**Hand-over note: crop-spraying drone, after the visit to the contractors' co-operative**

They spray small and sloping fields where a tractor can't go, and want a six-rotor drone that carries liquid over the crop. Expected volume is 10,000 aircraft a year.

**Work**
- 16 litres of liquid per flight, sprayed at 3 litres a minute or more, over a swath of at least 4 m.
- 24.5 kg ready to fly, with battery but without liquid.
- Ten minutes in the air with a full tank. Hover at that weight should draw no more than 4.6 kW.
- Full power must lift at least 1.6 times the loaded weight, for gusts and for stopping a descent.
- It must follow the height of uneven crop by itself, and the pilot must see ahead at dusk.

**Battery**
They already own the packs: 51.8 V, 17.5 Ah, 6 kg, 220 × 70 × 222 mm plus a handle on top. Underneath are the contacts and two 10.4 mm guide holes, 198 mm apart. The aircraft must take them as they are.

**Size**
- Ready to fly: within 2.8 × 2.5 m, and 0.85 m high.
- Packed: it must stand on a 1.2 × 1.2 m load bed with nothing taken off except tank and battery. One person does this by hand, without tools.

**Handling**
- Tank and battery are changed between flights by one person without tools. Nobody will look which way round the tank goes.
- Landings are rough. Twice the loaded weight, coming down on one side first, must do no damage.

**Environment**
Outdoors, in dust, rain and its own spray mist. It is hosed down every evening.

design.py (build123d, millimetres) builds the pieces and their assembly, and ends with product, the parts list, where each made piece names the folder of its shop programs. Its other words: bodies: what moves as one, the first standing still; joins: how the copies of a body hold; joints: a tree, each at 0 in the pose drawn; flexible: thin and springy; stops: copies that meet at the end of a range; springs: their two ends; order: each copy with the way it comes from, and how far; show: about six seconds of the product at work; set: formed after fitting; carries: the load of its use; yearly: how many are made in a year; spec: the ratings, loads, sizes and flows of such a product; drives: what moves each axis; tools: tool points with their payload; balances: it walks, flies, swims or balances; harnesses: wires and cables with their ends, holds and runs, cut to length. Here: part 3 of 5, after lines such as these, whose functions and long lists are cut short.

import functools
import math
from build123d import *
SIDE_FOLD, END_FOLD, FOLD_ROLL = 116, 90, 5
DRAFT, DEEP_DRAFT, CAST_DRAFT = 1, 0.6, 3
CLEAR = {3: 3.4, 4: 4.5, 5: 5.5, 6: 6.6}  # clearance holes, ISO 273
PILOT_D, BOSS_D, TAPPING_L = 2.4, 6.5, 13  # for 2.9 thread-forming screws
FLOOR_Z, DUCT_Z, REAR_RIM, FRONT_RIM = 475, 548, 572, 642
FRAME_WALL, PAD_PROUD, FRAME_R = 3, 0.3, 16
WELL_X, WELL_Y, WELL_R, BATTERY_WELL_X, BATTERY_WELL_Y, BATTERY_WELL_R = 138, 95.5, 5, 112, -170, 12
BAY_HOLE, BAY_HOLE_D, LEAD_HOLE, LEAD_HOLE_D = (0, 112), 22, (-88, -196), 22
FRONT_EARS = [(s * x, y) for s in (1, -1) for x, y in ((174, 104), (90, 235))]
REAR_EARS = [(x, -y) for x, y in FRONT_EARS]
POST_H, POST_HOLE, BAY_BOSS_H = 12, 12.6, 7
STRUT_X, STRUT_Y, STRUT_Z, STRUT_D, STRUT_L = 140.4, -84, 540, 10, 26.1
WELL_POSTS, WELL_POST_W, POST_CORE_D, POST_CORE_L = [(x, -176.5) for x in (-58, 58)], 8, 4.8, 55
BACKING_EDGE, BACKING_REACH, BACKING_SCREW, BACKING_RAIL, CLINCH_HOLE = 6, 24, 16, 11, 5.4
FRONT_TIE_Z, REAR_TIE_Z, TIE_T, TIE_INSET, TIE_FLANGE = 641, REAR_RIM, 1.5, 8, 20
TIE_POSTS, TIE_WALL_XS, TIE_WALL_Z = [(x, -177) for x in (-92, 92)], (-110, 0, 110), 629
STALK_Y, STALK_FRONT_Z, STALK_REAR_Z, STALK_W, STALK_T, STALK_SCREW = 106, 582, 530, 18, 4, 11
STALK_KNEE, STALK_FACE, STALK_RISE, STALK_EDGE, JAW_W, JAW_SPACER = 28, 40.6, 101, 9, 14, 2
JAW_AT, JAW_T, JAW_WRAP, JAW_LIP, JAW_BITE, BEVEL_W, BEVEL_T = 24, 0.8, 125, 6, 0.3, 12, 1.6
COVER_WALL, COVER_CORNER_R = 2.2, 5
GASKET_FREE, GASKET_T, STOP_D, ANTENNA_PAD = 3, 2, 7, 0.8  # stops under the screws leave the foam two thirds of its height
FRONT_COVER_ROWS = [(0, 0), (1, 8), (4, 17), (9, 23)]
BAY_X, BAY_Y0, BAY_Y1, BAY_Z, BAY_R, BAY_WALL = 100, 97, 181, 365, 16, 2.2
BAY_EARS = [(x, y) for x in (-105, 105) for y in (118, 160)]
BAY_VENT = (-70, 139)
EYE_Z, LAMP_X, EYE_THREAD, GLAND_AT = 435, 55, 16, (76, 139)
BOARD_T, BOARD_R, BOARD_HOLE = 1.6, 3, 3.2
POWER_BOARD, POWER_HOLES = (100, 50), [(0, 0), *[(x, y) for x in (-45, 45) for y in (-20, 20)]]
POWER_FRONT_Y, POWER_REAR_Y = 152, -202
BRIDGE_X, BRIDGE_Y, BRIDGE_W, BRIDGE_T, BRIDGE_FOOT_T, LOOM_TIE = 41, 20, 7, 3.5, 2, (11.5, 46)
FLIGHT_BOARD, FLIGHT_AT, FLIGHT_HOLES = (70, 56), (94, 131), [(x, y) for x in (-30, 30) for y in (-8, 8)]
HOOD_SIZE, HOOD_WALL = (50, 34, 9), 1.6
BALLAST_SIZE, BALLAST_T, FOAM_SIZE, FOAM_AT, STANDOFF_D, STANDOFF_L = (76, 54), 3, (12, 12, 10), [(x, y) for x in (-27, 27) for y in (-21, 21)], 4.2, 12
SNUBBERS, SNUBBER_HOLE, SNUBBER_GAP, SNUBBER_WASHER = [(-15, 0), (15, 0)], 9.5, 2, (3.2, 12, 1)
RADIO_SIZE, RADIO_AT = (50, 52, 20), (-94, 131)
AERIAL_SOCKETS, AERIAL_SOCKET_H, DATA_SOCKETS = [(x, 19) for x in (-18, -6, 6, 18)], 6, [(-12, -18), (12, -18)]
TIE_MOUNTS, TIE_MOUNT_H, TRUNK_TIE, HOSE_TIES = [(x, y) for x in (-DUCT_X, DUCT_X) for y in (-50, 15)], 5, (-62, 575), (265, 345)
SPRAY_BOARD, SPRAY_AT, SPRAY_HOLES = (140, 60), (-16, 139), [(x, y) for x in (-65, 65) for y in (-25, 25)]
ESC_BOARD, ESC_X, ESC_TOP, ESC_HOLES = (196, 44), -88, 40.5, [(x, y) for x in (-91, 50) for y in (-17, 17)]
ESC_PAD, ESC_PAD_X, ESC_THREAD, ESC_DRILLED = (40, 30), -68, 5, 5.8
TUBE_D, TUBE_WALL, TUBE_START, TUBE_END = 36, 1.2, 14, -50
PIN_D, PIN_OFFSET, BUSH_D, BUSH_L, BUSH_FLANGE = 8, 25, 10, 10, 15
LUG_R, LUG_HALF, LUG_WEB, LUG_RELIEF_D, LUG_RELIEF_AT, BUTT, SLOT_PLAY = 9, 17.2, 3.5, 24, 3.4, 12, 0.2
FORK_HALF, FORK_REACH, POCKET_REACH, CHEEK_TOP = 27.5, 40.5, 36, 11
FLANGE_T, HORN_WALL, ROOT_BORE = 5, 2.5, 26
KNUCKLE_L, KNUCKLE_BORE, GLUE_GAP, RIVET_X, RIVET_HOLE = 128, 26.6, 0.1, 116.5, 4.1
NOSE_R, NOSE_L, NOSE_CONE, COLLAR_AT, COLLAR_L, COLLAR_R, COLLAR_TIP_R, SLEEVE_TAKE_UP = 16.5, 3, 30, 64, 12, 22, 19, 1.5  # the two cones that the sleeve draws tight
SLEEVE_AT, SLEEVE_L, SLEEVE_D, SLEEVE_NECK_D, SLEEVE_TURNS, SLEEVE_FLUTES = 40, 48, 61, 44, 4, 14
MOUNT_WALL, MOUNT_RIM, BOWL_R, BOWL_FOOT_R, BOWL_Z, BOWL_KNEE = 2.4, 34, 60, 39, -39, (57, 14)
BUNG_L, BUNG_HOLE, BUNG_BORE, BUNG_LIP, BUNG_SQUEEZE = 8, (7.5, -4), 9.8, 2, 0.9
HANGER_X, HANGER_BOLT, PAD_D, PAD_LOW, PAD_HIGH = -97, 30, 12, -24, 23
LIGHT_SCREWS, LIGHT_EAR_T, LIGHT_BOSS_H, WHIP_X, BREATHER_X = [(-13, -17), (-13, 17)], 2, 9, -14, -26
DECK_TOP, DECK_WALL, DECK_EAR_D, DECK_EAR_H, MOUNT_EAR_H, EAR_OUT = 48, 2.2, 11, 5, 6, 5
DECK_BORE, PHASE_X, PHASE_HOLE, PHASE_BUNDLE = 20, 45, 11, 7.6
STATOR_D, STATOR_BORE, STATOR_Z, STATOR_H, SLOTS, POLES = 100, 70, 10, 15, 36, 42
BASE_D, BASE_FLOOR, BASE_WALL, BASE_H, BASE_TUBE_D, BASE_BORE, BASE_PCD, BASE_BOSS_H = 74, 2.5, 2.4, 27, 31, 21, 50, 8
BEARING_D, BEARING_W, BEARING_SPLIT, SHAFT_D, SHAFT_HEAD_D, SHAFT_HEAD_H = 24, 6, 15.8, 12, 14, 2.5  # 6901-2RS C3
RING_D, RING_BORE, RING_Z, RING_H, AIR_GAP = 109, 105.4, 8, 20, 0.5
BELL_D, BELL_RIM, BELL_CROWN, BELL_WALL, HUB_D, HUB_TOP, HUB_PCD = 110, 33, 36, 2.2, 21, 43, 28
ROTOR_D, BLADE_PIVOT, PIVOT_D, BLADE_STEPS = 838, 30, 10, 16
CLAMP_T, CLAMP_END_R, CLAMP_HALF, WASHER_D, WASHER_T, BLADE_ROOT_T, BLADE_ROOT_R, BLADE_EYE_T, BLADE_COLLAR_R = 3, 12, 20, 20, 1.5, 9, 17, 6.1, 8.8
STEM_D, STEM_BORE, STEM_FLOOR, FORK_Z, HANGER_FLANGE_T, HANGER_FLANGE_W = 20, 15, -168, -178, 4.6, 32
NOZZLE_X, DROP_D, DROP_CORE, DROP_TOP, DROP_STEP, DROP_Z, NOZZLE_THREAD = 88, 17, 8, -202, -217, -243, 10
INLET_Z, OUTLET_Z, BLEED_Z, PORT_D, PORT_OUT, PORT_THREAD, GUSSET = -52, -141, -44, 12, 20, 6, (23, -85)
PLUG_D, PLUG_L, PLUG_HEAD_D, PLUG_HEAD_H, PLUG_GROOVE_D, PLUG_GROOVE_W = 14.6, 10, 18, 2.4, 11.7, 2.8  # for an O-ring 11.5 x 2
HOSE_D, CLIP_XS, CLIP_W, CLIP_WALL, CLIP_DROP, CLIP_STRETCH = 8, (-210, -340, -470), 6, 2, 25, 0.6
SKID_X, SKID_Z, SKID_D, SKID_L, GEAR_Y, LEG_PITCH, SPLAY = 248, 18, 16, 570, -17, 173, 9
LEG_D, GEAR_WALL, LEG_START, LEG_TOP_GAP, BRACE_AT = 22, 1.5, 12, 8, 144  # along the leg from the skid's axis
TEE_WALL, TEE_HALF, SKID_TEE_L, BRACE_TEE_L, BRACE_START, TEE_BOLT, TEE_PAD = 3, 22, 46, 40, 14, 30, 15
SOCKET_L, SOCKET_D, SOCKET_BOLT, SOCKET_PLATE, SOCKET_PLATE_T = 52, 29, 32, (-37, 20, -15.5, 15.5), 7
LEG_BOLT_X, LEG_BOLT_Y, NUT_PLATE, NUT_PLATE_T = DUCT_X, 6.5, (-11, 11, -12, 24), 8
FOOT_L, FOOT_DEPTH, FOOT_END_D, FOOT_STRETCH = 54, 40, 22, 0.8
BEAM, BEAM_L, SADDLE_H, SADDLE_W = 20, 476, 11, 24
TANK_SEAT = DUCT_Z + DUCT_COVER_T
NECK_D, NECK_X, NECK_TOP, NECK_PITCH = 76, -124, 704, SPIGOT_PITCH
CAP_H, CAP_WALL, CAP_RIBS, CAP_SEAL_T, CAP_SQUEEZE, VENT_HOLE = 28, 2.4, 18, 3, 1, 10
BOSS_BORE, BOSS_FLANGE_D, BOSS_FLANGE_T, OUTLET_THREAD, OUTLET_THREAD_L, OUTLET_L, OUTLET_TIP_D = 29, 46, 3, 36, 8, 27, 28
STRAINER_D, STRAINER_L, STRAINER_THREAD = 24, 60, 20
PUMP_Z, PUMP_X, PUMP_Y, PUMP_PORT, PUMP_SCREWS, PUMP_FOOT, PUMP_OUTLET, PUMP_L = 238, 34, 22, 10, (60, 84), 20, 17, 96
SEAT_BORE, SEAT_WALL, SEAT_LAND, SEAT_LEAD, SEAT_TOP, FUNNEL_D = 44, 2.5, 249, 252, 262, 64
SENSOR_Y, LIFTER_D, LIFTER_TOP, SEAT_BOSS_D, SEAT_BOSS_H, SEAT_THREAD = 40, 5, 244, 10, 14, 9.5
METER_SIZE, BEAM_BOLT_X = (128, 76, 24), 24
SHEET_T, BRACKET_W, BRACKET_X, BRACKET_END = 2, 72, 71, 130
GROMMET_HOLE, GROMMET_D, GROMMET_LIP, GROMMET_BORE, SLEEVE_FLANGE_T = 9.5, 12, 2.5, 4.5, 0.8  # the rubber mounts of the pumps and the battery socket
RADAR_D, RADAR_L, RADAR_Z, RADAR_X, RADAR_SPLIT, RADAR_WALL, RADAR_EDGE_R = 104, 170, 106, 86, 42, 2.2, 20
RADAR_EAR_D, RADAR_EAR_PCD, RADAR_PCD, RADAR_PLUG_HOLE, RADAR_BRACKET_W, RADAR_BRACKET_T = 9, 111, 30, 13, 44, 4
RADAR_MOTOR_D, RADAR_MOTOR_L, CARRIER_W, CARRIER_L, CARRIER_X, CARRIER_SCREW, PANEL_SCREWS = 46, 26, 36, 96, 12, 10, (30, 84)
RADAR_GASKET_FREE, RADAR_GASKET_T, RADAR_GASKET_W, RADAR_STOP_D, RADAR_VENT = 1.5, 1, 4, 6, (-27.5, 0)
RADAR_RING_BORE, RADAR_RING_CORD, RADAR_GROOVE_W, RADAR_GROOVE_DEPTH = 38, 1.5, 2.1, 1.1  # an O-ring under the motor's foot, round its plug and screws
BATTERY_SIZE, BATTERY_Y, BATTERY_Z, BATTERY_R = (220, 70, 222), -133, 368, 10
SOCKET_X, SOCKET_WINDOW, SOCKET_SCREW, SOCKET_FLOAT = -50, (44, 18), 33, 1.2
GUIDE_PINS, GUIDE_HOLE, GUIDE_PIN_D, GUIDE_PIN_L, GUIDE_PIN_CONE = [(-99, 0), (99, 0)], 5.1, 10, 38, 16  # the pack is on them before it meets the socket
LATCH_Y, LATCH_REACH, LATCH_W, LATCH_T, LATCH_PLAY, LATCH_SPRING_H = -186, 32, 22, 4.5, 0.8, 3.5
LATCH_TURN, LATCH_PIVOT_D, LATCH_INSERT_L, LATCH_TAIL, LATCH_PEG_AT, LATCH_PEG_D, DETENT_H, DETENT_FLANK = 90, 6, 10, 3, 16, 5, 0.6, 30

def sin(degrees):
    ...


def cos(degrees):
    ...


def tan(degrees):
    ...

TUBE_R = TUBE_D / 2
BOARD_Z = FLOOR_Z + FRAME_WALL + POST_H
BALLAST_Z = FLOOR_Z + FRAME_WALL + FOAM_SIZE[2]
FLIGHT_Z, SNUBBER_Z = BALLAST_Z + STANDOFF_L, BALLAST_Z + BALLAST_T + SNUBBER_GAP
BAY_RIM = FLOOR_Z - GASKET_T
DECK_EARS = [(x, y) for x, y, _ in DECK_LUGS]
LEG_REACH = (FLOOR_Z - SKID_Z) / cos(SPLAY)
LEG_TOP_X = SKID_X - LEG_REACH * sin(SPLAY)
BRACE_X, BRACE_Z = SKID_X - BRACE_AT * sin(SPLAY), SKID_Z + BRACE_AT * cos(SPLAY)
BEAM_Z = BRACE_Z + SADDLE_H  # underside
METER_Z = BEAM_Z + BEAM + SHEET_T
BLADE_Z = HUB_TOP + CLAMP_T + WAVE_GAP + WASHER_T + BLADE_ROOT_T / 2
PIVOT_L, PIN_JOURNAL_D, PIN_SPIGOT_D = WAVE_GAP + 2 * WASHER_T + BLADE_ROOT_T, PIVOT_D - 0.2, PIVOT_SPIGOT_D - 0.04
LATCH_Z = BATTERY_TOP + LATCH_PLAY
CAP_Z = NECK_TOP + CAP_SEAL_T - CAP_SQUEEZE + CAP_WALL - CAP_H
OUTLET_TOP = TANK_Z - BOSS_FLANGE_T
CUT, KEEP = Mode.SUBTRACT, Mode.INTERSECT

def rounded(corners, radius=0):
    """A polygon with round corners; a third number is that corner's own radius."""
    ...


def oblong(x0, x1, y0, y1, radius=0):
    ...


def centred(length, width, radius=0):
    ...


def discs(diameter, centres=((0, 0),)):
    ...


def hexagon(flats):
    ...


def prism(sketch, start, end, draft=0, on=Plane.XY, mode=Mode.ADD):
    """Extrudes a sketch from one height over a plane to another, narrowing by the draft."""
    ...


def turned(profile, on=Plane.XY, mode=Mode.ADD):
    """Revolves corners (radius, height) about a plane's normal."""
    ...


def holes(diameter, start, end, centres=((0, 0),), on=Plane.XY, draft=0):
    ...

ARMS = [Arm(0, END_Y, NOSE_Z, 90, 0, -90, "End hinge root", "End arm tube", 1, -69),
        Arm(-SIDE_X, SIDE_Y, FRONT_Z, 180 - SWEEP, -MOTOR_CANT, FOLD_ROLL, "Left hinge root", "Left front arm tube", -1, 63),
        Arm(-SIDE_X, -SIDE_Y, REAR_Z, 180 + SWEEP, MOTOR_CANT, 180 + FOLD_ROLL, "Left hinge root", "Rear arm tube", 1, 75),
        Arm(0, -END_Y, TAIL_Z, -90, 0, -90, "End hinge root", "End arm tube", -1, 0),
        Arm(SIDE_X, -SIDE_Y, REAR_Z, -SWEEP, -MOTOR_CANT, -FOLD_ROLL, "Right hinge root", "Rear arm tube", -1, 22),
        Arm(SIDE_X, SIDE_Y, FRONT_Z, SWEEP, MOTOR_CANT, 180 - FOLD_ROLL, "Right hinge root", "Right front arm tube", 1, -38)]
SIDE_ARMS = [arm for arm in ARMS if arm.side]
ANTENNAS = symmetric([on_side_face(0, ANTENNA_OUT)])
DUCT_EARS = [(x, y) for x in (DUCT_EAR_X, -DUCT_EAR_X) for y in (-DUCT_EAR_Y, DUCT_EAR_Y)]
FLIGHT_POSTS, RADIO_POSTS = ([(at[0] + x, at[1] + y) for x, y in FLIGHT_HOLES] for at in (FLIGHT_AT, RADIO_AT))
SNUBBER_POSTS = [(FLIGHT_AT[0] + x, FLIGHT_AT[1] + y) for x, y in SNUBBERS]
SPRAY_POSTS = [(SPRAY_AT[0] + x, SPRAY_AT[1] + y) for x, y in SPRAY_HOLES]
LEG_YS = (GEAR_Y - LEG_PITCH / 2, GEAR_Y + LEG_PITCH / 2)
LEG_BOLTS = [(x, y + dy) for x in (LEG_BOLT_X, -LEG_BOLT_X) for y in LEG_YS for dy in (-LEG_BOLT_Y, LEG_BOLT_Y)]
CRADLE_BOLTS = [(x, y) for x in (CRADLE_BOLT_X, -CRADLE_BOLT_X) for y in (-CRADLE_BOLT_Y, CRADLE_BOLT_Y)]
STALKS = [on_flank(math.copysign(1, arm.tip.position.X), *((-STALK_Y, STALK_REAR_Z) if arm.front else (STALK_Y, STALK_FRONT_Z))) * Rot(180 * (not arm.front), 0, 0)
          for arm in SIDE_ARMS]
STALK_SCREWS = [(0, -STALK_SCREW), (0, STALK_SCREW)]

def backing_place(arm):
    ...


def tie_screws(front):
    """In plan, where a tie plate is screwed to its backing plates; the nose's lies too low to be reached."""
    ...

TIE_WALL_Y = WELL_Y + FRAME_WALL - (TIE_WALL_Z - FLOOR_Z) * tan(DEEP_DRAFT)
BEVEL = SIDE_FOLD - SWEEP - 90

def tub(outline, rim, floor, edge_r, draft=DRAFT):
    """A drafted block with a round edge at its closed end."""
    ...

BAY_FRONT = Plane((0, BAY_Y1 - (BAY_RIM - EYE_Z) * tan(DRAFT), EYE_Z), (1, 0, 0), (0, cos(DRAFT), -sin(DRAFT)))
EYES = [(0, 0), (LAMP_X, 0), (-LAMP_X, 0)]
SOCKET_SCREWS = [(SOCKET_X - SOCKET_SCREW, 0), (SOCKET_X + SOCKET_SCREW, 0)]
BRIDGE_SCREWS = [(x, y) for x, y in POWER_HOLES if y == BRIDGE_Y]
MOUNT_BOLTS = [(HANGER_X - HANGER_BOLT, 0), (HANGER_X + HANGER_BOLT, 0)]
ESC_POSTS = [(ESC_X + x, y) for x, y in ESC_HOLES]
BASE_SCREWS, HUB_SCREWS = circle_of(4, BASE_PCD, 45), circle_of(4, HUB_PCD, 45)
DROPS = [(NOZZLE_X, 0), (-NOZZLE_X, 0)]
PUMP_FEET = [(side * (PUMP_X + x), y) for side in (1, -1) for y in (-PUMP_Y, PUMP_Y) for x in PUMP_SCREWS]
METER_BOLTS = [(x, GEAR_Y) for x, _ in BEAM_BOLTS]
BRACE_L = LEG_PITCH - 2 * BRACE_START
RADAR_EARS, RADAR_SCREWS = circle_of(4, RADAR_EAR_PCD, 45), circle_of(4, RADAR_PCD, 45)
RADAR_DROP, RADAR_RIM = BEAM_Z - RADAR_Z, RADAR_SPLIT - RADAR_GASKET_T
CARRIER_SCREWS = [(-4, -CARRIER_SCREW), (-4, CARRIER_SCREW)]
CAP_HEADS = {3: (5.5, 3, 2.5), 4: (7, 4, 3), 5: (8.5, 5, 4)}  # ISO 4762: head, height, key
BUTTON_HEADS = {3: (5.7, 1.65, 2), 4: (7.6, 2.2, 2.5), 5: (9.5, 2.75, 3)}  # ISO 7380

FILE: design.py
SHOULDER_HEADS = {6: (10, 4.5, 3, 5, 9.5), 8: (13, 5.5, 4, 6, 11)}  # ISO 7379: also thread and its length
LOCK_NUTS = {4: (7, 3.2, 5), 5: (8, 4.7, 6.2), 6: (10, 5.2, 7)}  # ISO 10511: flats, hexagon, height
FLANGE_NUTS = {4: (7, 10, 5.7), 5: (8, 11.8, 7.1)}  # DIN 6926: flats, flange, height


def make_cap_screw(d, length):
    head, height, key = CAP_HEADS[d]
    with BuildPart() as screw:
        turned([(0, -length), (d / 2, -length), (d / 2, 0), (head / 2, 0), (head / 2, height), (0, height)])
        prism(hexagon(key), height, height / 2, mode=CUT)
    return screw.part


def make_button_screw(d, length):
    head, height, key = BUTTON_HEADS[d]
    with BuildPart() as screw:
        turned([(0, -length), (d / 2, -length), (d / 2, 0), (head / 2, 0), (head / 2, height / 5), (d / 2, height), (0, height)])
        prism(hexagon(key), height, height / 3, mode=CUT)
    return screw.part


def make_flange_screw(d, length):
    """ISO 7380-2."""
    flange, height = {3: (6.9, 0.6), 5: (11.8, 0.9)}[d]
    with BuildPart() as screw:
        add(make_button_screw(d, length))
        prism(discs(flange), 0, height)
    return screw.part


def make_shoulder_screw(d, length):
    head, height, key, thread, thread_l = SHOULDER_HEADS[d]
    with BuildPart() as screw:
        turned([(0, -length - thread_l), (thread / 2, -length - thread_l), (thread / 2, -length), (d / 2 - 0.015, -length), (d / 2 - 0.015, 0), (head / 2, 0), (head / 2, height), (0, height)])
        prism(hexagon(key), height, height / 2, mode=CUT)
    return screw.part


def make_tapping_screw():
    with BuildPart() as screw:
        turned([(0, -TAPPING_L), (0.3, -TAPPING_L), (1.45, 2.3 - TAPPING_L), (1.45, 0), (2.75, 0), (2.75, 1.4), (1.8, 2.4), (0, 2.4)])
        prism(centred(2.8, 0.6), 2.4, 1.1, mode=CUT)
        prism(centred(0.6, 2.8), 2.4, 1.1, mode=CUT)
    return screw.part


def make_lock_nut(d):
    flats, hexagon_h, height = LOCK_NUTS[d]
    with BuildPart() as nut:
        prism(hexagon(flats), 0, hexagon_h)
        prism(discs(flats - 0.6), 0, height)
        holes(d, 0, height)
    return nut.part


def make_flange_nut(d):
    flats, flange, height = FLANGE_NUTS[d]
    with BuildPart() as nut:
        prism(discs(flange), 0, 1.2)
        prism(hexagon(flats), 0, height - 1.5)
        prism(discs(flats - 0.6), 0, height)
        holes(d, 0, height)
    return nut.part


def make_panel_nut(d, flats):
    with BuildPart() as nut:
        prism(hexagon(flats), 0, 3)
        holes(d, 0, 3)
    return nut.part


def of_revolution(profile):
    with BuildPart() as part:
        turned(profile)
    return part.part


def make_clinch_nut():
    return of_revolution([(2, -0.9), (CLINCH_HOLE / 2, -0.9), (CLINCH_HOLE / 2, 0), (3.95, 0), (3.95, 2), (2, 2)])


def make_latch_insert():
    return of_revolution([(2.5, -LATCH_INSERT_L), (3, -LATCH_INSERT_L), (3, 0), (2.5, 0)])


def make_blind_rivet():
    """As set through tube and knuckle; its head keeps the loose sleeve from sliding away."""
    grip = TUBE_R - KNUCKLE_BORE / 2 - (RIVET_X - TUBE_START) * tan(DEEP_DRAFT) + 0.15
    return of_revolution([(0, -grip - 3), (2, -grip - 3), (2.9, -grip - 1), (2, -grip), (2, 0), (4, 0), (2.5, 1.4), (0, 1.4)])


def make_stowage_clip():
    """A sprung C that opens toward +x; its jaws press a little into the tube."""
    r = TUBE_R - JAW_BITE + JAW_T / 2
    on_ring = lambda angle, way: (JAW_AT - r * cos(angle), way * r * sin(angle))
    with BuildSketch() as section:
        with BuildLine() as strip:
            Polyline(on_ring(22, 1), (JAW_T / 2, r * sin(22)), (JAW_T / 2, -r * sin(22)), on_ring(22, -1))
            for way in (1, -1):
                ThreePointArc(on_ring(22, way), on_ring(90, way), on_ring(JAW_WRAP, way))
                PolarLine(on_ring(JAW_WRAP, way), JAW_LIP, 35 * way)
        make_face(strip.wire().offset_2d(JAW_T / 2).edges())
    with BuildPart() as clip:
        prism(section.sketch, -JAW_W / 2, JAW_W / 2, on=Plane.XZ)
        holes(CLEAR[4], 0, JAW_T, on=Plane.YZ)
    return clip.part


def make_bevel_washer():
    """A pair turns the clip into line with the folded arm."""
    half = BEVEL_W / 2
    with BuildPart() as washer:
        prism(rounded([(0, -half), (BEVEL_T - half * tan(BEVEL), -half), (BEVEL_T + half * tan(BEVEL), half), (0, half)]), -half, half)
        holes(CLEAR[4], 0, 2 * BEVEL_T, on=Plane.YZ)
    return washer.part


def make_hinge_bush():
    bore = PIN_D / 2 + 0.03
    return of_revolution([(bore, 1 - BUSH_L), (BUSH_D / 2 - 0.3, 1 - BUSH_L), (BUSH_D / 2 + 0.04, 2 - BUSH_L), (BUSH_D / 2 + 0.04, 0), (BUSH_FLANGE / 2, 0), (BUSH_FLANGE / 2, 1), (bore, 1)])


def ball_track(play):
    r, low, high = BEARING_SPLIT / 2 + play, BEARING_W / 3 + play / 5, 2 * BEARING_W / 3 - play / 5
    return [(r, 0), (r, low), (r - 0.6, low), (r - 0.6, high), (r, high), (r, BEARING_W)]


def make_bearing_inner_ring():
    return of_revolution([(SHAFT_D / 2, 0), *ball_track(0), (SHAFT_D / 2, BEARING_W)])


def make_bearing_outer_ring():
    return of_revolution([(BEARING_D / 2, 0), *ball_track(0.05), (BEARING_D / 2, BEARING_W)])


def make_stator():
    yoke, tip = STATOR_BORE / 2 + 3, STATOR_D / 2
    with BuildSketch() as core:
        with PolarLocations((yoke + tip) / 2, SLOTS):
            Rectangle(tip - yoke + 1, 6)
        Circle(yoke)
        Circle(tip, mode=KEEP)
        Circle(STATOR_BORE / 2, mode=CUT)
    with BuildPart() as stator:
        prism(core.sketch, STATOR_Z, STATOR_Z + STATOR_H)
        for start, end in ((STATOR_Z, STATOR_Z - 3), (STATOR_Z + STATOR_H, STATOR_Z + STATOR_H + 3)):  # end turns of the winding
            prism(discs(STATOR_D - 4), start, end)
            holes(2 * yoke + 1, start, end)
    return stator.part


def make_magnet_ring():
    with BuildSketch() as magnets:
        with PolarLocations(STATOR_D / 2 + AIR_GAP + 1.5, POLES):
            Rectangle(3, 6)
    with BuildPart() as rotor:
        prism(discs(RING_D), RING_Z, RING_Z + RING_H)
        holes(RING_BORE, RING_Z, RING_Z + RING_H)
        prism(magnets.sketch, STATOR_Z, STATOR_Z + STATOR_H)
    return rotor.part


def make_thermal_pad():
    with BuildPart() as pad:
        prism(centred(*ESC_PAD), DECK_TOP - DECK_WALL, DECK_TOP - DECK_WALL - 3)
    return pad.part


PORT_L, VALVE_Z = 2 * PORT_THREAD, -24
BARB_L, BARB_HEX_H, UNION_THREAD, UNION_THREAD_L = 18, 4, 10, 6


def make_hose_barb():
    shoulder = BARB_HEX_H + UNION_THREAD_L
    with BuildPart() as barb:
        turned([(0, -PORT_L), (PORT_THREAD / 2, -PORT_L), (PORT_THREAD / 2, 0), (UNION_THREAD / 2, BARB_HEX_H), (UNION_THREAD / 2, shoulder), (2.6, shoulder), (2.6, BARB_L - 4),
                (3.1, BARB_L - 4), (2.3, BARB_L), (0, BARB_L)])
        prism(hexagon(11), 0, BARB_HEX_H)
        holes(3, -PORT_L, BARB_L)
    return barb.part

def make_union_nut():
    """Clamps the hose on the barb."""
    shoulder = BARB_HEX_H + UNION_THREAD_L
    with BuildPart() as nut:
        prism(hexagon(12), BARB_HEX_H, shoulder + 2)
        prism(discs(11.5), BARB_HEX_H, BARB_L)
        holes(UNION_THREAD, BARB_HEX_H, shoulder + 1)
        holes(HOSE_D, BARB_HEX_H, BARB_L)
    return nut.part


def make_bleed_valve():
    return of_revolution([(0, -PORT_L), (PORT_THREAD / 2, -PORT_L), (PORT_THREAD / 2, 0), (5, 0), (5, 5), (7, 5), (7, 12, 2), (0, 12)])


def make_nozzle_body():
    with BuildPart() as body:
        turned([(0, -44), (8, -44), (8, -35), (10, -35), (10, -12), (8, -8), (8, 0), (NOZZLE_THREAD / 2, 0), (NOZZLE_THREAD / 2, 2 * NOZZLE_THREAD), (0, 2 * NOZZLE_THREAD)])
        prism(discs(16, [(0, VALVE_Z)]), 0, -26, on=Plane.YZ)
        holes(3, -44, 2 * NOZZLE_THREAD)
    return body.part


def make_drip_valve_cap():
    with BuildPart() as cap:
        turned([(8, 0), (12.5, 0), (11.5, 20, 4), (0, 20), (0, 10), (8, 10)])
    return cap.part


def make_nozzle_cap():
    with BuildPart() as cap:
        turned([(0, -60), (13, -60, 4), (14.5, -35), (0, -35)])
        prism(centred(5, 38), -37, -55)
        holes(16, -35, -44)
        holes(12, -44, -60)
    return cap.part


def make_nozzle_tip():
    with BuildPart() as tip:
        turned([(0.5, -66), (6, -66, 2), (6, -44), (1.5, -44), (1.5, -62), (0.5, -63)])
        prism(centred(14, 1.4), -66, -64, mode=CUT)
    return tip.part


def make_pump():
    """Head, crankcase and motor along z; the inlet is in the head's face and the outlet under it."""
    with BuildPart() as pump:
        prism(centred(38, 38, 7), 0, 34)
        turned([(0, 34), (17, 34), (17, 50), (18, 50), (18, PUMP_L, 3), (0, PUMP_L)])
        prism(oblong(-10, 10, -PUMP_FOOT, 0), 52, 92)
        prism(discs(PUMP_PORT), 0, -10)
        prism(discs(8, [(0, PUMP_OUTLET)]), 0, 29, on=Plane.XZ)
        holes(6, -10, PUMP_OUTLET + 3)
        holes(4, 0, 29, [(0, PUMP_OUTLET)], Plane.XZ)
        turned([(0, 36), (6.5, 36), (6.5, 46), (2.53, 46), (2.53, 54), (11.5, 54), (11.5, 88), (2.53, 88), (2.53, PUMP_L), (0, PUMP_L)], mode=CUT)
        holes(3, PUMP_FOOT, PUMP_FOOT - 7, [(0, z) for z in PUMP_SCREWS], Plane.XZ)
    return pump.part


def make_pump_rotor():
    with BuildPart() as rotor:
        turned([(0, 36.1), (2.5, 36.1), (2.5, 54.2), (11, 54.2), (11, 87.8), (2.5, 87.8), (2.5, PUMP_L), (0, PUMP_L)])
        prism(discs(9, [(1.2, 0)]), 38, 44)  # the eccentric that works the diaphragm
    return rotor.part


METER_INLETS = [(side * (PUMP_X + PUMP_OUTLET), y) for side in (1, -1) for y in (-PUMP_Y, PUMP_Y)]
METER_PORT_Z, METER_WEB = 9, 3.5


def make_flow_meter():
    length, width, height = METER_SIZE
    with BuildPart() as meter:
        prism(centred(length, width, 6), 0, height)
        for x, y in METER_INLETS:
            way = -math.copysign(1, y)
            holes(PORT_THREAD, -y, way * width / 2, [(x, METER_PORT_Z)], Plane.XZ)
        holes(8, height, METER_PORT_Z - 3, METER_INLETS)
        holes(5, 0, 11, METER_BOLTS)
        holes(8, 0, height - METER_WEB)
        holes(CLEAR[4], 0, height)
    return meter.part


def make_level_sensor():
    with BuildPart() as sensor:
        turned([(0, -PORT_L - 3), (PORT_THREAD / 2, -PORT_L), (PORT_THREAD / 2, 0), (0, 0)])
        prism(hexagon(10), 0, 8)
    return sensor.part


OUTLET_RING_Z, OUTLET_GROOVE_D = -17, 39.6  # for an O-ring 39 x 2.5, squeezed 0.3


def make_tank_boss():
    bore, flange, neck = BOSS_BORE / 2, BOSS_FLANGE_D / 2, OUTLET_THREAD / 2
    return of_revolution([(bore, -OUTLET_THREAD_L), (neck, -OUTLET_THREAD_L), (neck, 0), (flange, 0), (flange, BOSS_FLANGE_T), (bore + 1.5, BOSS_FLANGE_T),
                          (bore + 1.5, BOSS_FLANGE_T + 2), (bore, BOSS_FLANGE_T + 2)])


def make_tank_outlet():
    """Unscrews from outside, and brings the strainer with it."""
    r, groove, floor = SEAT_BORE / 2 - 0.25, OUTLET_GROOVE_D / 2, -OUTLET_THREAD_L
    return of_revolution([(8, -OUTLET_L), (OUTLET_TIP_D / 2, -OUTLET_L), (r, OUTLET_RING_Z - 3), (r, OUTLET_RING_Z - 1.7), (groove, OUTLET_RING_Z - 1.7), (groove, OUTLET_RING_Z + 1.7),
                          (r, OUTLET_RING_Z + 1.7), (r, 0), (OUTLET_THREAD / 2, 0), (OUTLET_THREAD / 2, floor), (STRAINER_THREAD / 2, floor), (STRAINER_THREAD / 2, floor - 10), (8, floor - 10)])


def make_o_ring(bore, cord):
    """Stretched onto the floor of its groove."""
    with BuildPart() as seal:
        Torus((bore + cord) / 2, cord / 2)
    return seal.part


def make_strainer():
    """Its windows reach below the tank's floor."""
    r = STRAINER_D / 2
    with BuildPart() as strainer:
        turned([(8, -8), (STRAINER_THREAD / 2, -8), (STRAINER_THREAD / 2, 0), (r, 0), (r, STRAINER_L, 3), (0, STRAINER_L), (0, STRAINER_L - 2), (r - 2, STRAINER_L - 2), (r - 2, 2), (8, 2)])
        for turn in (0, 60, 120):
            prism(centred(2 * STRAINER_D, 5), 3, STRAINER_L - 6, on=Plane.XY.rotated((0, 0, turn)), mode=CUT)
    return strainer.part


def make_cap_vent():
    neck = VENT_HOLE / 2 + 0.5
    return of_revolution([(1, -CAP_WALL - 3), (neck - 1, -CAP_WALL - 3), (neck + 0.7, -CAP_WALL), (neck, -CAP_WALL), (neck, 0), (11, 0), (10, 8, 3), (1, 8)])


def make_battery():
    length, width, height = BATTERY_SIZE
    with BuildPart() as battery:
        add(tub(centred(length, width, BATTERY_R), height, 0, 4, 0))
        prism(rounded([(-60, height), (60, height), (52, height + 40, 12), (-52, height + 40, 12)]), -9, 9, on=Plane.XZ)
        prism(rounded([(-47, height), (47, height), (42, height + 28, 6), (-42, height + 28, 6)]), -9, 9, on=Plane.XZ, mode=CUT)
        prism(discs(14, [(84, 0)]), height, height + 1.5)  # power button
        prism(Pos(SOCKET_X, 0) * centred(*SOCKET_WINDOW, 3), 0, 19, mode=CUT)
        holes(GROMMET_D + 3, 0, 6, SOCKET_SCREWS)
        holes(GUIDE_PIN_D + 0.4, 0, GUIDE_PIN_L + 2, GUIDE_PINS)
        holes(GUIDE_PIN_D + 4, 0, 3, GUIDE_PINS, draft=35)
    return battery.part


SOCKET_DEPTH, SOCKET_TOP = 20, -SHEET_T - GROMMET_LIP


def make_battery_socket():
    """Floats on two grommets, so that the guide pins carry the pack and the blades don't."""
    length, width = SOCKET_WINDOW
    with BuildPart() as socket:
        prism(centred(2 * SOCKET_SCREW + 12, 32, 5), SOCKET_TOP, SOCKET_TOP - SOCKET_DEPTH)
        prism(centred(length - 0.4, width - 0.4, 3), SOCKET_TOP, 14)
        prism(centred(length - 0.4, width - 0.4, 3), 14, 18, 35)
        holes(3, SOCKET_TOP, SOCKET_TOP - 10, [(SOCKET_SCREW, 0), (-SOCKET_SCREW, 0)])
    return socket.part


def make_guide_pin():
    r = GUIDE_PIN_D / 2
    return of_revolution([(0, -10), (2.5, -10), (2.5, 0), (r, 0), (r, GUIDE_PIN_L - GUIDE_PIN_CONE), (1, GUIDE_PIN_L), (0, GUIDE_PIN_L)])


GROMMET_H = SHEET_T + 2 * GROMMET_LIP


def make_mount_grommet():
    """Stretched over its sleeve; z runs from the face of what it carries."""
    bore, waist, lip = GROMMET_BORE / 2 - 0.2, GROMMET_HOLE / 2, GROMMET_D / 2
    return of_revolution([(bore, 0), (lip, 0), (lip, GROMMET_LIP), (waist, GROMMET_LIP), (waist, GROMMET_LIP + SHEET_T), (lip, GROMMET_LIP + SHEET_T), (lip, GROMMET_H), (bore, GROMMET_H)])


def make_grommet_sleeve():
    r, flange, top = GROMMET_BORE / 2, GROMMET_D / 2, GROMMET_H + SLEEVE_FLANGE_T
    return of_revolution([(1.6, 0), (r, 0), (r, GROMMET_H), (flange, GROMMET_H), (flange, top), (1.6, top)])


def make_foam_block():
    with BuildPart() as block:
        prism(centred(*FOAM_SIZE[:2]), 0, FOAM_SIZE[2])
    return block.part


def make_breather(wall):
    r = CLEAR[6] / 2 + 0.3
    return of_revolution([(0, -2), (5, -2, 1), (5, 0), (r, 0), (r, wall), (r + 0.5, wall), (r - 0.6, wall + 2), (1.5, wall + 2), (1.5, -1), (0, -1)])


def make_radio():
    length, width, height = RADIO_SIZE
    with BuildPart() as radio:
        prism(centred(length, width, 4), 0, height)
        prism(centred(FLIGHT_BOARD[0] - 2, 24, 3), 0, 2)
        holes(CLEAR[3], 0, 2, FLIGHT_HOLES)
        prism(discs(6.3, AERIAL_SOCKETS), height, height + AERIAL_SOCKET_H)
        for x, y in DATA_SOCKETS:
            prism(Pos(x, y) * centred(6.6, 4.6), height, height - 3.2, mode=CUT)
        for y in (-8, -4, 0, 4, 8):
            prism(oblong(-length, length, y - 1, y + 1), height, height - 4, mode=CUT)
    return radio.part


def make_satellite_antenna():
    return of_revolution([(0, -6), (6, -6), (6, 0), (14, 0), (14, 10), (12, 14), (11, 62, 5), (0, 62)])


def make_whip_aerial():
    return of_revolution([(0, -98), (3, -98, 2), (4.5, 0), (3, 0), (3, 7), (0, 7)])


def make_camera():
    return of_revolution([(0, -9), (EYE_THREAD / 2, -9), (EYE_THREAD / 2, 0), (16, 0), (16, 16, 3), (9, 18), (9, 25), (7, 25), (6, 23), (0, 24)])


def make_lamp():
    return of_revolution([(0, -9), (EYE_THREAD / 2, -9), (EYE_THREAD / 2, 0), (13, 0), (16, 14), (14, 14), (13, 12), (0, 13)])


def make_tube_bung():
    """The tube's bore squeezes its two lips."""
    tip = TUBE_R - TUBE_WALL + BUNG_SQUEEZE
    lips = [(tip - BUNG_LIP * (abs(step) > 2), middle + step * BUNG_L / 16) for middle in (-BUNG_L / 4, -3 * BUNG_L / 4) for step in (3.5, 2, -2, -3.5)]
    with BuildPart() as bung:
        turned([(0, 0), (tip - BUNG_LIP, 0), *lips, (tip - BUNG_LIP, -BUNG_L), (0, -BUNG_L)])
        holes(BUNG_BORE, 0, -BUNG_L, [BUNG_HOLE])
    return bung.part


def make_tie_mount():
    with BuildPart() as mount:
        prism(centred(19, 19, 2), 0, 1.8)
        prism(centred(8, 9, 1), 1.8, TIE_MOUNT_H)
        prism(centred(8, 5), 1.8, 3.5, mode=CUT)
    return mount.part


def make_grommet(inside, wall, hole=LEAD_HOLE_D):
    r, bore = hole / 2, inside / 2
    return of_revolution([(bore, -1.5), (r + 2, -1.5), (r + 2, 0), (r, 0), (r, wall), (r + 1, wall), (r, wall + 1.5), (bore, wall + 1.5)])


def make_radar_stator():
    with BuildPart() as stator:
        turned([(0, -9), (5, -9), (5, 0), (RADAR_MOTOR_D / 2, 0), (RADAR_MOTOR_D / 2, 9), (19, 9), (19, RADAR_MOTOR_L - 7), (0, RADAR_MOTOR_L - 7)])
        holes(3, 0, 7, RADAR_SCREWS)
    return stator.part


def make_radar_rotor():
    with BuildPart() as rotor:
        prism(discs(RADAR_MOTOR_D), 9.3, RADAR_MOTOR_L)
        holes(38.1, 9, RADAR_MOTOR_L - 6.9)
        holes(3, RADAR_MOTOR_L, RADAR_MOTOR_L - 5.5, CARRIER_SCREWS)
    return rotor.part


def make_radar_antenna():
    face = CARRIER_X - SHEET_T / 2
    with BuildPart() as panel:
        prism(oblong(-36, 36, 8, 108, 6), face, face - 22, on=Plane.YZ)
        holes(3, face, face - 6, [(0, z) for z in PANEL_SCREWS], Plane.YZ)
    return panel.part


# ---------------------------------------------------------------- where every copy stands

DOWN = Rot(180, 0, 0)
TO_X, TO_Y = Rot(0, 90, 0), Rot(-90, 0, 0)  # turn a piece's z axis to +x or +y


def at(centres, z, turn=Rot()):
    return [Pos(x, y, z) * turn for x, y in centres]


def on_each(frames, *spots):
    return [frame * spot for frame in frames for spot in spots or [Pos()]]


def root_nut(arm, x, y):
    """It bears on the backing plate, which lies on the drafted inside of the frame's wall."""
    height = (arm.root * Pos(x, y, 0)).position.Z - FLANGE_NUTS[5][1] / 2
    return arm.root * Pos(arm.hand * x, y, -PAD_PROUD - FRAME_WALL - SHEET_T - (arm.rim - height) * tan(DEEP_DRAFT)) * DOWN


def under_fork(arm):
    """On the drafted lower cheek of the hinge root, beside the pin."""
    return arm.hinge * Pos(0, 8, 0) * Rot(180 * (not arm.upturned), 0, 0) * Pos(0, 0, FORK_HALF - BUTT * tan(DRAFT)) * Rot(0, DRAFT, 0) * Rot(0, 0, 90)


TIPS, HINGES, MOTORS, ROTORS = ([getattr(arm, place) for arm in ARMS] for place in ("tip", "hinge", "motor", "rotor"))
PIVOTS = on_each(ROTORS, Pos(BLADE_PIVOT, 0, BLADE_Z), Rot(0, 0, 180) * Pos(BLADE_PIVOT, 0, BLADE_Z))
RIVETS = [arm.hinge * Pos(RIVET_X, 0, 0) * Rot(90 * arm.side + turn, 0, 0) * Pos(0, 0, TUBE_R) for arm in ARMS for turn in (0, 180)]
HANGERS = [arm.tip * Pos(HANGER_X, 0, 0) for arm in SIDE_ARMS]
NOZZLES = on_each(HANGERS, Pos(-NOZZLE_X, 0, DROP_Z), Pos(NOZZLE_X, 0, DROP_Z))
WHIPS = [arm.tip * Pos(WHIP_X, 0, BOWL_Z) for arm in SIDE_ARMS if arm.front]
SIDES = [Pos(0, GEAR_Y, 0), Pos(0, GEAR_Y, 0) * Rot(0, 0, 180)]
LEG_OFFSETS = (-LEG_PITCH / 2, LEG_PITCH / 2)
LEGS = on_each(SIDES, *[Pos(SKID_X, y, SKID_Z) * Rot(0, -SPLAY, 0) for y in LEG_OFFSETS])
PUMPS = on_each([Pos(), Rot(0, 0, 180)], *[Pos(PUMP_X, y, PUMP_Z) * Plane.YZ.location for y in (-PUMP_Y, PUMP_Y)])
PUMP_MOUNTS = at(PUMP_FEET, PUMP_Z - PUMP_FOOT, DOWN)
HANGER_BARBS = on_each(HANGERS, Pos(-PORT_OUT, 0, INLET_Z) * TO_X * DOWN, Pos(-PORT_OUT, 0, OUTLET_Z) * TO_X * DOWN, Pos(PORT_OUT, 0, OUTLET_Z) * TO_X, *at(DROPS, DROP_TOP))
METER_BARBS = [Pos(math.copysign(METER_INLETS[0][0], x), math.copysign(METER_SIZE[1] / 2, y), METER_Z + METER_PORT_Z) * Rot(-math.copysign(90, y), 0, 0)
               for x, y, _ in (arm.tip.position for arm in SIDE_ARMS)]
BLADE_PINS = on_each(PIVOTS, Pos(0, 0, HUB_TOP + CLAMP_T - BLADE_Z))
RADAR = Pos(RADAR_X, GEAR_Y, RADAR_Z) * Rot(0, -90, 0)
CARRIER = RADAR * Pos(0, 0, RADAR_WALL + RADAR_MOTOR_L)
CRADLE = Pos(0, BATTERY_Y, BATTERY_Z)
SOCKET_MOUNTS = on_each([CRADLE], *at(SOCKET_SCREWS, SOCKET_TOP))
TIE_SEATS = at(tie_screws(True), FRONT_TIE_Z) + at(tie_screws(False), REAR_TIE_Z)
TIE_WALL = [Pos(x, TIE_WALL_Y, TIE_WALL_Z) * Rot(DEEP_DRAFT - 90, 0, 0) for x in TIE_WALL_XS]
BEVELS = [stalk * Pos(STALK_FACE + JAW_SPACER * (not arm.front), 0, STALK_RISE) * Rot(90 - math.copysign(90 + FOLD_ROLL * sin(SIDE_FOLD), stalk.position.X), 0, 0)
          for stalk, arm in zip(STALKS, SIDE_ARMS)]
JAWS = on_each(BEVELS, Pos(BEVEL_T, 0, 0) * Rot(0, 0, -BEVEL))
COVER_TOP = FRONT_RIM + GASKET_T + FRONT_COVER_ROWS[-1][1]
SPRAY_Z = BAY_Z + BAY_WALL + POST_H
EYE_PLACES = on_each([BAY_FRONT.location], *at(EYES, 0))
POWER_BOARDS = [Pos(0, POWER_FRONT_Y, BOARD_Z), Pos(0, POWER_REAR_Y, BOARD_Z) * Rot(0, 0, 180)]
STRUTS, STRUT_WALL = [Pos(side * STRUT_X, STRUT_Y, STRUT_Z) * Rot(0, 90 * side, 0) for side in (1, -1)], FRAME_WALL + STRUT_D * tan(DEEP_DRAFT)
TUBES = ("Right front arm tube", "Left front arm tube", "Rear arm tube", "End arm tube")

PLACES = {
    "Frame": [Pos()],
    "Duct strut": STRUTS,
    "Strut screw": on_each(STRUTS, Pos(0, 0, -STRUT_WALL) * DOWN, Pos(0, 0, STRUT_L + STRUT_WALL)),
    "Side backing plate": [backing_place(arm) for arm in SIDE_ARMS],
    "End backing plate": [backing_place(arm) for arm in ARMS if not arm.side],
    "Front tie plate": [Pos()],
    "Rear tie plate": [Pos(0, 0, REAR_TIE_Z)],
    "Backing nut": on_each(TIE_SEATS, Pos(0, 0, -SHEET_T) * DOWN),
    "Tie screw": on_each(TIE_SEATS, Pos(0, 0, TIE_T)),
    "Post screw": at(TIE_POSTS, REAR_TIE_Z + TIE_T),
    "Well nut": on_each(TIE_WALL, Pos(0, 0, TIE_T)),
    "Well screw": on_each(TIE_WALL, Pos(0, 0, -FRAME_WALL) * DOWN),
    "Stowage stalk": STALKS,
    "Stalk screw": on_each(STALKS, *[Pos(-FRAME_WALL, y, z) * TO_X * DOWN for y, z in STALK_SCREWS]),
    "Stowage clip": JAWS,
    "Clip spacer": on_each(STALKS[1:3], Pos(STALK_FACE, 0, STALK_RISE) * TO_X),
    "Bevel washer": on_each(BEVELS, Pos(), Pos(2 * BEVEL_T + JAW_T, 0, 0) * Rot(0, 0, 180)),
    "Clip screw": on_each(BEVELS, Pos(2 * BEVEL_T + JAW_T, 0, 0) * TO_X),
    "Stalk nut": on_each(STALKS, *[Pos(STALK_T, y, z) * TO_X for y, z in STALK_SCREWS], Pos(STALK_FACE - STALK_T, 0, STALK_RISE) * TO_X * DOWN),
    "Arm grommet": [arm.root * Pos(arm.hand * arm.cable_hole[0], arm.cable_hole[1], 0) * DOWN for arm in ARMS],
    "Front gasket": [Pos(0, 0, FRONT_RIM)],
    "Front cover": [Pos(0, 0, FRONT_RIM + GASKET_T)],
    "Rear gasket": [Pos(0, 0, REAR_RIM)],
    "Rear cover": [Pos(0, 0, REAR_RIM + GASKET_T)],
    "Right duct cover": [Pos()],
    "Left duct cover": [Pos()],
    "Cover screw": at(FRONT_EARS, FRONT_RIM + GASKET_T + COVER_WALL) + at(REAR_EARS + WELL_POSTS, REAR_RIM + GASKET_T + COVER_WALL)
    + at(DUCT_EARS, TANK_SEAT),
    "Satellite antenna": at(ANTENNAS, COVER_TOP + ANTENNA_PAD),
    "Antenna nut": at(ANTENNAS, COVER_TOP - COVER_WALL, DOWN),
    "Nose bay": [Pos()],
    "Bay gasket": [Pos(0, 0, FLOOR_Z - GASKET_FREE)],
    "Bay breather": at([BAY_VENT], BAY_Z),
    "Bay screw": at(BAY_EARS, BAY_RIM - BAY_WALL, DOWN),
    "Bay grommet": at([GLAND_AT], BAY_Z),
    "Lead grommet": at([LEAD_HOLE], FLOOR_Z),
    "Tie mount": at(TIE_MOUNTS, FLOOR_Z + FRAME_WALL),
    "Trunk mount": [Pos(TRUNK_TIE[0], WELL_Y + FRAME_WALL - (TRUNK_TIE[1] - FLOOR_Z) * tan(DEEP_DRAFT), TRUNK_TIE[1]) * Rot(DEEP_DRAFT - 90, 0, 0) * Rot(0, 0, 90)],
    "Camera": EYE_PLACES[:1],
    "Lamp": EYE_PLACES[1:],
    "Lamp nut": on_each(EYE_PLACES, Pos(0, 0, -BAY_WALL) * DOWN),
    "Power board": POWER_BOARDS,
    "Loom bridge": on_each(POWER_BOARDS, Pos(0, BRIDGE_Y, BOARD_T)),
    "Foam block": on_each(at([FLIGHT_AT], FLOOR_Z + FRAME_WALL), *at(FOAM_AT, 0)),
    "Ballast plate": at([FLIGHT_AT], BALLAST_Z),
    "Flight standoff": at(FLIGHT_POSTS, BALLAST_Z),
    "Snubber washer": at(SNUBBER_POSTS, SNUBBER_Z),
    "Snubber screw": at(SNUBBER_POSTS, SNUBBER_Z + SNUBBER_WASHER[2]),
    "Flight board": at([FLIGHT_AT], FLIGHT_Z),
    "Flight hood": at([FLIGHT_AT], FLIGHT_Z + BOARD_T),
    "Flight screw": at(FLIGHT_POSTS, FLIGHT_Z + BOARD_T + HOOD_WALL),
    "Radio": at([RADIO_AT], BOARD_Z),
    "Board screw": on_each(POWER_BOARDS, *at([hole for hole in POWER_HOLES if hole not in BRIDGE_SCREWS], BOARD_T)) + at(RADIO_POSTS, BOARD_Z + 2),
    "Bridge screw": on_each(POWER_BOARDS, *at(BRIDGE_SCREWS, BOARD_T + BRIDGE_FOOT_T)),
    "Spray board": at([SPRAY_AT], SPRAY_Z),
    "Spray board screw": at(SPRAY_POSTS, SPRAY_Z + BOARD_T),
    "Battery cradle": [CRADLE],
    "Cradle bolt": on_each([CRADLE], *at(CRADLE_BOLTS, FLOOR_Z - BATTERY_Z - SHEET_T, DOWN)),
    "Cradle nut": on_each([CRADLE], *at(CRADLE_BOLTS, FLOOR_Z - BATTERY_Z + FRAME_WALL)),
    "Battery socket": [CRADLE * Pos(SOCKET_X, 0, 0)],
    "Socket grommet": SOCKET_MOUNTS,
    "Socket sleeve": SOCKET_MOUNTS,
    "Socket screw": on_each(SOCKET_MOUNTS, Pos(0, 0, GROMMET_H + SLEEVE_FLANGE_T)),
    "Guide pin": on_each([CRADLE], *at(GUIDE_PINS, 0)),
    "Guide nut": on_each([CRADLE], *at(GUIDE_PINS, -SHEET_T, DOWN)),
    "Battery": [CRADLE],
    "Battery latch": [Pos(0, LATCH_Y, LATCH_Z)],
    "Latch spring": [Pos(0, LATCH_Y, LATCH_Z + LATCH_T)],
    "Latch screw": [Pos(0, LATCH_Y, LATCH_Z + LATCH_T + LATCH_SPRING_H)],
    "Latch insert": [Pos(0, LATCH_Y, LATCH_Z)],
    **{name: [arm.root for arm in ARMS if arm.root_name == name] for name in ("Right hinge root", "Left hinge root", "End hinge root")},
    **{name: [arm.tip for arm in ARMS if arm.tube_name == name] for name in TUBES},
    "Root bolt": [arm.root * Pos(arm.hand * x, y, FLANGE_T) for arm in ARMS for x, y in arm.bolts],
    "Root nut": [root_nut(arm, x, y) for arm in ARMS for x, y in arm.bolts],
    "Hinge pin": on_each(HINGES, Pos(0, PIN_OFFSET, FORK_HALF)),
    "Hinge nut": on_each(HINGES, Pos(0, PIN_OFFSET, -FORK_HALF) * DOWN),
    "Hinge bush": on_each(HINGES, Pos(0, PIN_OFFSET, LUG_HALF), Pos(0, PIN_OFFSET, -LUG_HALF) * DOWN),
    "Knuckle": HINGES,
    "Knuckle rivet": RIVETS,
    "Lock collar": on_each(HINGES, Pos(COLLAR_AT, 0, 0) * Plane.YZ.location),
    "Nose lock sleeve": on_each(HINGES[:1], Pos(SLEEVE_AT, 0, 0) * Plane.YZ.location),
    "Lock sleeve": on_each(HINGES[1:], Pos(SLEEVE_AT, 0, 0) * Plane.YZ.location),
    "Tube bung": on_each(TIPS, Pos(TUBE_END, 0, 0) * Plane.YZ.location),
    "Hose mount": [under_fork(arm) for arm in SIDE_ARMS],
    "Motor mount": TIPS,
    "Mount bolt": on_each([arm.tip for arm in ARMS if not arm.side], *at(MOUNT_BOLTS, PAD_LOW, DOWN)),
    "Hanger bolt": on_each([arm.tip for arm in SIDE_ARMS], *at(MOUNT_BOLTS, PAD_LOW - HANGER_FLANGE_T, DOWN)),
    "Mount nut": on_each(TIPS, *at(MOUNT_BOLTS, PAD_HIGH)),
    "Front light cover": [arm.tip for arm in ARMS if arm.front],
    "Rear light cover": [arm.tip for arm in ARMS if not arm.front],
    "Light screw": on_each(TIPS, *at(LIGHT_SCREWS, BOWL_Z - LIGHT_EAR_T, DOWN)),
    "Whip aerial": WHIPS,
    "Whip nut": on_each(WHIPS, Pos(0, 0, MOUNT_WALL)),
    "Pod breather": [arm.tip * Pos(x, 0, BOWL_Z) for arm in ARMS for x in (BREATHER_X, WHIP_X)[:2 - (arm.side and arm.front)]],
    "Lug sleeve": on_each(TIPS, *at(DECK_EARS, MOUNT_RIM - MOUNT_EAR_H)),
    "Deck gasket": on_each(TIPS, Pos(0, 0, MOUNT_RIM)),
    "Motor deck": TIPS,
    "Phase grommet": on_each(MOTORS, Pos(PHASE_X, 0, 0) * DOWN),
    "Deck screw": on_each(TIPS, *at(DECK_EARS, MOUNT_RIM - MOUNT_EAR_H, DOWN)),
    "Thermal pad": on_each(TIPS, Pos(ESC_PAD_X, 0, 0)),
    "Speed controller": on_each(TIPS, Pos(ESC_X, 0, ESC_TOP - BOARD_T)),
    "Controller screw": on_each(TIPS, *at(ESC_POSTS, ESC_TOP - BOARD_T, DOWN)),
    "Motor base": MOTORS,
    "Motor screw": on_each(MOTORS, *at(BASE_SCREWS, -DECK_WALL, DOWN)),
    "Stator": MOTORS,
    "Bearing outer ring": on_each(MOTORS, Pos(), Pos(0, 0, BASE_H - BEARING_W)),
    "Bearing inner ring": on_each(MOTORS, Pos(), Pos(0, 0, BASE_H - BEARING_W)),
    "Preload spring": on_each(MOTORS, Pos(0, 0, BASE_H)),
    "Motor bell": ROTORS,
    "Magnet ring": ROTORS,
    "Motor shaft": ROTORS,
    "Shaft washer": on_each(ROTORS, DOWN),
    "Shaft screw": on_each(ROTORS, Pos(0, 0, -1.2) * DOWN),
    "Blade clamp": on_each(ROTORS, Pos(0, 0, HUB_TOP), Pos(0, 0, HUB_TOP + CLAMP_T + PIVOT_L)),
    "Clamp screw": on_each(ROTORS, *at(HUB_SCREWS, HUB_TOP + CLAMP_T)),
    "Anticlockwise blade": [pivot for k, pivot in enumerate(PIVOTS) if ARMS[k // 2].spin > 0],
    "Clockwise blade": [pivot for k, pivot in enumerate(PIVOTS) if ARMS[k // 2].spin < 0],
    "Blade washer": on_each(PIVOTS, Pos(0, 0, -BLADE_ROOT_T / 2 - WASHER_T), Pos(0, 0, BLADE_ROOT_T / 2)),
    "Blade pin": BLADE_PINS,
    "Wave washer": BLADE_PINS,
    "Pin screw": on_each(BLADE_PINS, Pos(0, 0, -CLAMP_T) * DOWN, Pos(0, 0, PIVOT_L + CLAMP_T)),
    "Nozzle hanger": HANGERS,
    "Stem plug": on_each(HANGERS, Pos(0, 0, PAD_LOW)),
    "Plug ring": on_each(HANGERS, Pos(0, 0, PAD_LOW - PLUG_L / 2)),
    "Hose barb": HANGER_BARBS,
    "Union nut": HANGER_BARBS,
    "Bleed valve": on_each(HANGERS, Pos(0, -PORT_OUT, BLEED_Z) * TO_Y * DOWN),
    **{name: NOZZLES for name in ("Nozzle body", "Nozzle cap", "Nozzle tip")},
    "Drip valve cap": on_each(NOZZLES, Pos(-16, 0, VALVE_Z) * TO_X * DOWN),
    "Hose clip": on_each([arm.tip for arm in SIDE_ARMS], *[Pos(x, 0, 0) * Plane.YZ.location for x in CLIP_XS]),
    "Leg socket": on_each(SIDES, *[Pos(LEG_TOP_X, y, FLOOR_Z) for y in LEG_OFFSETS]),
    "Leg socket bolt": at(LEG_BOLTS, FLOOR_Z - SOCKET_PLATE_T, DOWN),

    "Nut plate": [Pos(x, y, FLOOR_Z + FRAME_WALL) * Rot(0, 0, 180 * (y > 0)) for x in (LEG_BOLT_X, -LEG_BOLT_X) for y in LEG_YS],
    "Leg": LEGS,
    "Leg bolt": on_each(LEGS, Pos(0, SOCKET_D / 2, LEG_REACH - SOCKET_BOLT) * TO_Y),
    "Leg nut": on_each(LEGS, Pos(0, -SOCKET_D / 2, LEG_REACH - SOCKET_BOLT) * TO_Y * DOWN),
    "Skid tee": on_each(LEGS, Plane.YZ.location),
    "Brace tee": [leg * Pos(0, 0, BRACE_AT) * Rot(0, 0, 180 * (k % 2)) * TO_X for k, leg in enumerate(LEGS)],
    "Tee bolt": on_each(LEGS, *[Pos(TEE_PAD, 0, z) * TO_X for z in (TEE_BOLT, BRACE_AT)]),
    "Tee nut": on_each(LEGS, *[Pos(-TEE_PAD, 0, z) * TO_X * DOWN for z in (TEE_BOLT, BRACE_AT)]),
    "Skid": on_each(SIDES, Pos(SKID_X, -SKID_L / 2, SKID_Z) * TO_Y),
    "Foot": on_each(SIDES, Pos(SKID_X, FOOT_DEPTH - SKID_L / 2, SKID_Z) * TO_Y * DOWN, Pos(SKID_X, SKID_L / 2 - FOOT_DEPTH, SKID_Z) * TO_Y),
    "Brace": on_each(SIDES, Pos(BRACE_X, -BRACE_L / 2, BRACE_Z) * TO_Y),
    "Beam saddle": on_each(SIDES, Pos(BRACE_X, 0, BRACE_Z)),
    "Cross beam": [Pos(0, GEAR_Y, BEAM_Z + BEAM / 2)],
    "Beam spacer": on_each(SIDES, *[Pos(x, 0, BEAM_Z + GEAR_WALL) for x in (BEAM_BOLT_X, BRACE_X)]),
    "Beam bolt": on_each(SIDES, Pos(BRACE_X, 0, BEAM_Z + BEAM)),
    "Beam nut": on_each(SIDES, Pos(BRACE_X, 0, BRACE_Z - SKID_D / 2) * DOWN),
    "Pump bracket": [Pos(0, 0, METER_Z)],
    "Flow meter": [Pos(0, 0, METER_Z)],
    "Meter barb": METER_BARBS,
    "Meter union nut": METER_BARBS,
    "Meter bolt": on_each(SIDES, Pos(BEAM_BOLT_X, 0, BEAM_Z - RADAR_BRACKET_T) * DOWN),
    "Pump grommet": PUMP_MOUNTS,
    "Pump sleeve": PUMP_MOUNTS,
    "Pump": PUMPS,
    "Pump rotor": PUMPS,
    "Pump screw": on_each(PUMP_MOUNTS, Pos(0, 0, GROMMET_H + SLEEVE_FLANGE_T)),
    "Valve seat": [Pos(0, 0, PUMP_Z)],
    "Seat screw": [Pos(0, 0, METER_Z + METER_SIZE[2] - METER_WEB) * DOWN],
    "Level sensor": [Pos(0, SENSOR_Y, PUMP_Z) * TO_Y],
    "Tank": [Pos()],
    "Tank boss": [Pos(0, 0, OUTLET_TOP)],
    "Tank outlet": [Pos(0, 0, OUTLET_TOP)],
    "Outlet ring": [Pos(0, 0, OUTLET_TOP + OUTLET_RING_Z)],
    "Strainer": [Pos(0, 0, OUTLET_TOP - OUTLET_THREAD_L)],
    "Tank cap": [Pos(NECK_X, 0, CAP_Z)],
    "Cap seal": [Pos(NECK_X, 0, NECK_TOP - CAP_SQUEEZE)],
    "Cap vent": [Pos(NECK_X, 0, CAP_Z + CAP_H)],
    "Radar bracket": [Pos(0, GEAR_Y, BEAM_Z)],
    "Radar base": [RADAR],
    "Radar breather": on_each([RADAR], *at([RADAR_VENT], 0)),
    "Radar ring": [RADAR * Pos(0, 0, RADAR_WALL - RADAR_GROOVE_DEPTH + RADAR_RING_CORD / 2)],
    "Radar gasket": [RADAR * Pos(0, 0, RADAR_RIM)],
    "Radome": [RADAR],
    "Radome screw": on_each([RADAR], *at(RADAR_EARS, RADAR_RIM - RADAR_WALL, DOWN)),
    "Radar stator": [RADAR * Pos(0, 0, RADAR_WALL)],
    "Radar rotor": [RADAR * Pos(0, 0, RADAR_WALL)],
    "Radar screw": on_each([RADAR], *at(RADAR_SCREWS, -RADAR_BRACKET_T, DOWN)),
    "Antenna carrier": [CARRIER],
    "Radar antenna": [CARRIER],
    "Carrier screw": on_each([CARRIER], *at(CARRIER_SCREWS, SHEET_T)),
    "Antenna screw": on_each([CARRIER], *[Pos(CARRIER_X + SHEET_T / 2, 0, z) * TO_X for z in PANEL_SCREWS]),
}


def placed(name, piece):
    return [place * piece for place in PLACES[name]]


def every(*names):
    return [f"{name}-{k + 1}" for name in names for k in range(len(PLACES[name]))]


def place_of(copy):
    name, _, number = copy.rpartition("-")
    return PLACES[name][int(number) - 1]


def point(place, x=0, y=0, z=0):
    return [round(v, 3) for v in (place * Pos(x, y, z)).position]


def way(place, x=0, y=0, z=0):
    return [round(v, 6) for v in ((place * Pos(x, y, z)).position - place.position).normalized()]


@functools.cache
def arm_of(copy):
    spot = place_of(copy).position
    return min(ARMS, key=lambda arm: (spot - arm.hinge.position).length + (spot - arm.tip.position).length - arm.length)


def of(arm, *names):
    """The copies of these pieces that belong to one arm."""
    return [copy for copy in every(*names) if arm_of(copy) is arm]


# ---------------------------------------------------------------- wiring and hoses
# 51.8 V, 93 A in a loaded hover: pack (its own switch and fuse) -> blade socket -> an AWG8 pair with ring lugs to each power board.
#   Each power board -> three AWG12 pairs (15 A, 46 A peak) -> speed controllers -> motor leads; throttle and telemetry run beside them in a twisted cable.
#   Front power board -> 5 A fuse -> spray board -> a 1.5 A fuse for each pump, with its speed and tachometer lines.
# 12 V, 1 A from either power board -> flight board -> radio -> camera and the four antennas.
# 12 V, 2 x 1 A on the spray board -> lamps, flow meter and level sensor; radar. CAN joins pack, flight board, spray board and radar.
# The rotors have no brake and no encoder. They stop on the pilot's stop command, on loss of throttle, or by the pack's switch.

UP, BELOW, FORWARD = [0, 0, 1], [0, 0, -1], [0, 1, 0]
LOOM_LENGTHS = {1: 535, 2: 905, 3: 860, 4: 485, 5: 860, 6: 905}


def socket(board, ref):
    return {"board": board, "ref": ref}


def end(copy, by, spot, out, **more):
    """An end on a bought unit; spot and out are in the unit's own coordinates."""
    return {"on": copy, "by": by, "at": point(place_of(copy), *spot), "out": way(place_of(copy), *out), **more}


def aerial_socket(k):
    return end("Radio-1", "SMA", (*AERIAL_SOCKETS[k], RADIO_SIZE[2] + AERIAL_SOCKET_H), UP, keyed="coloured rings")
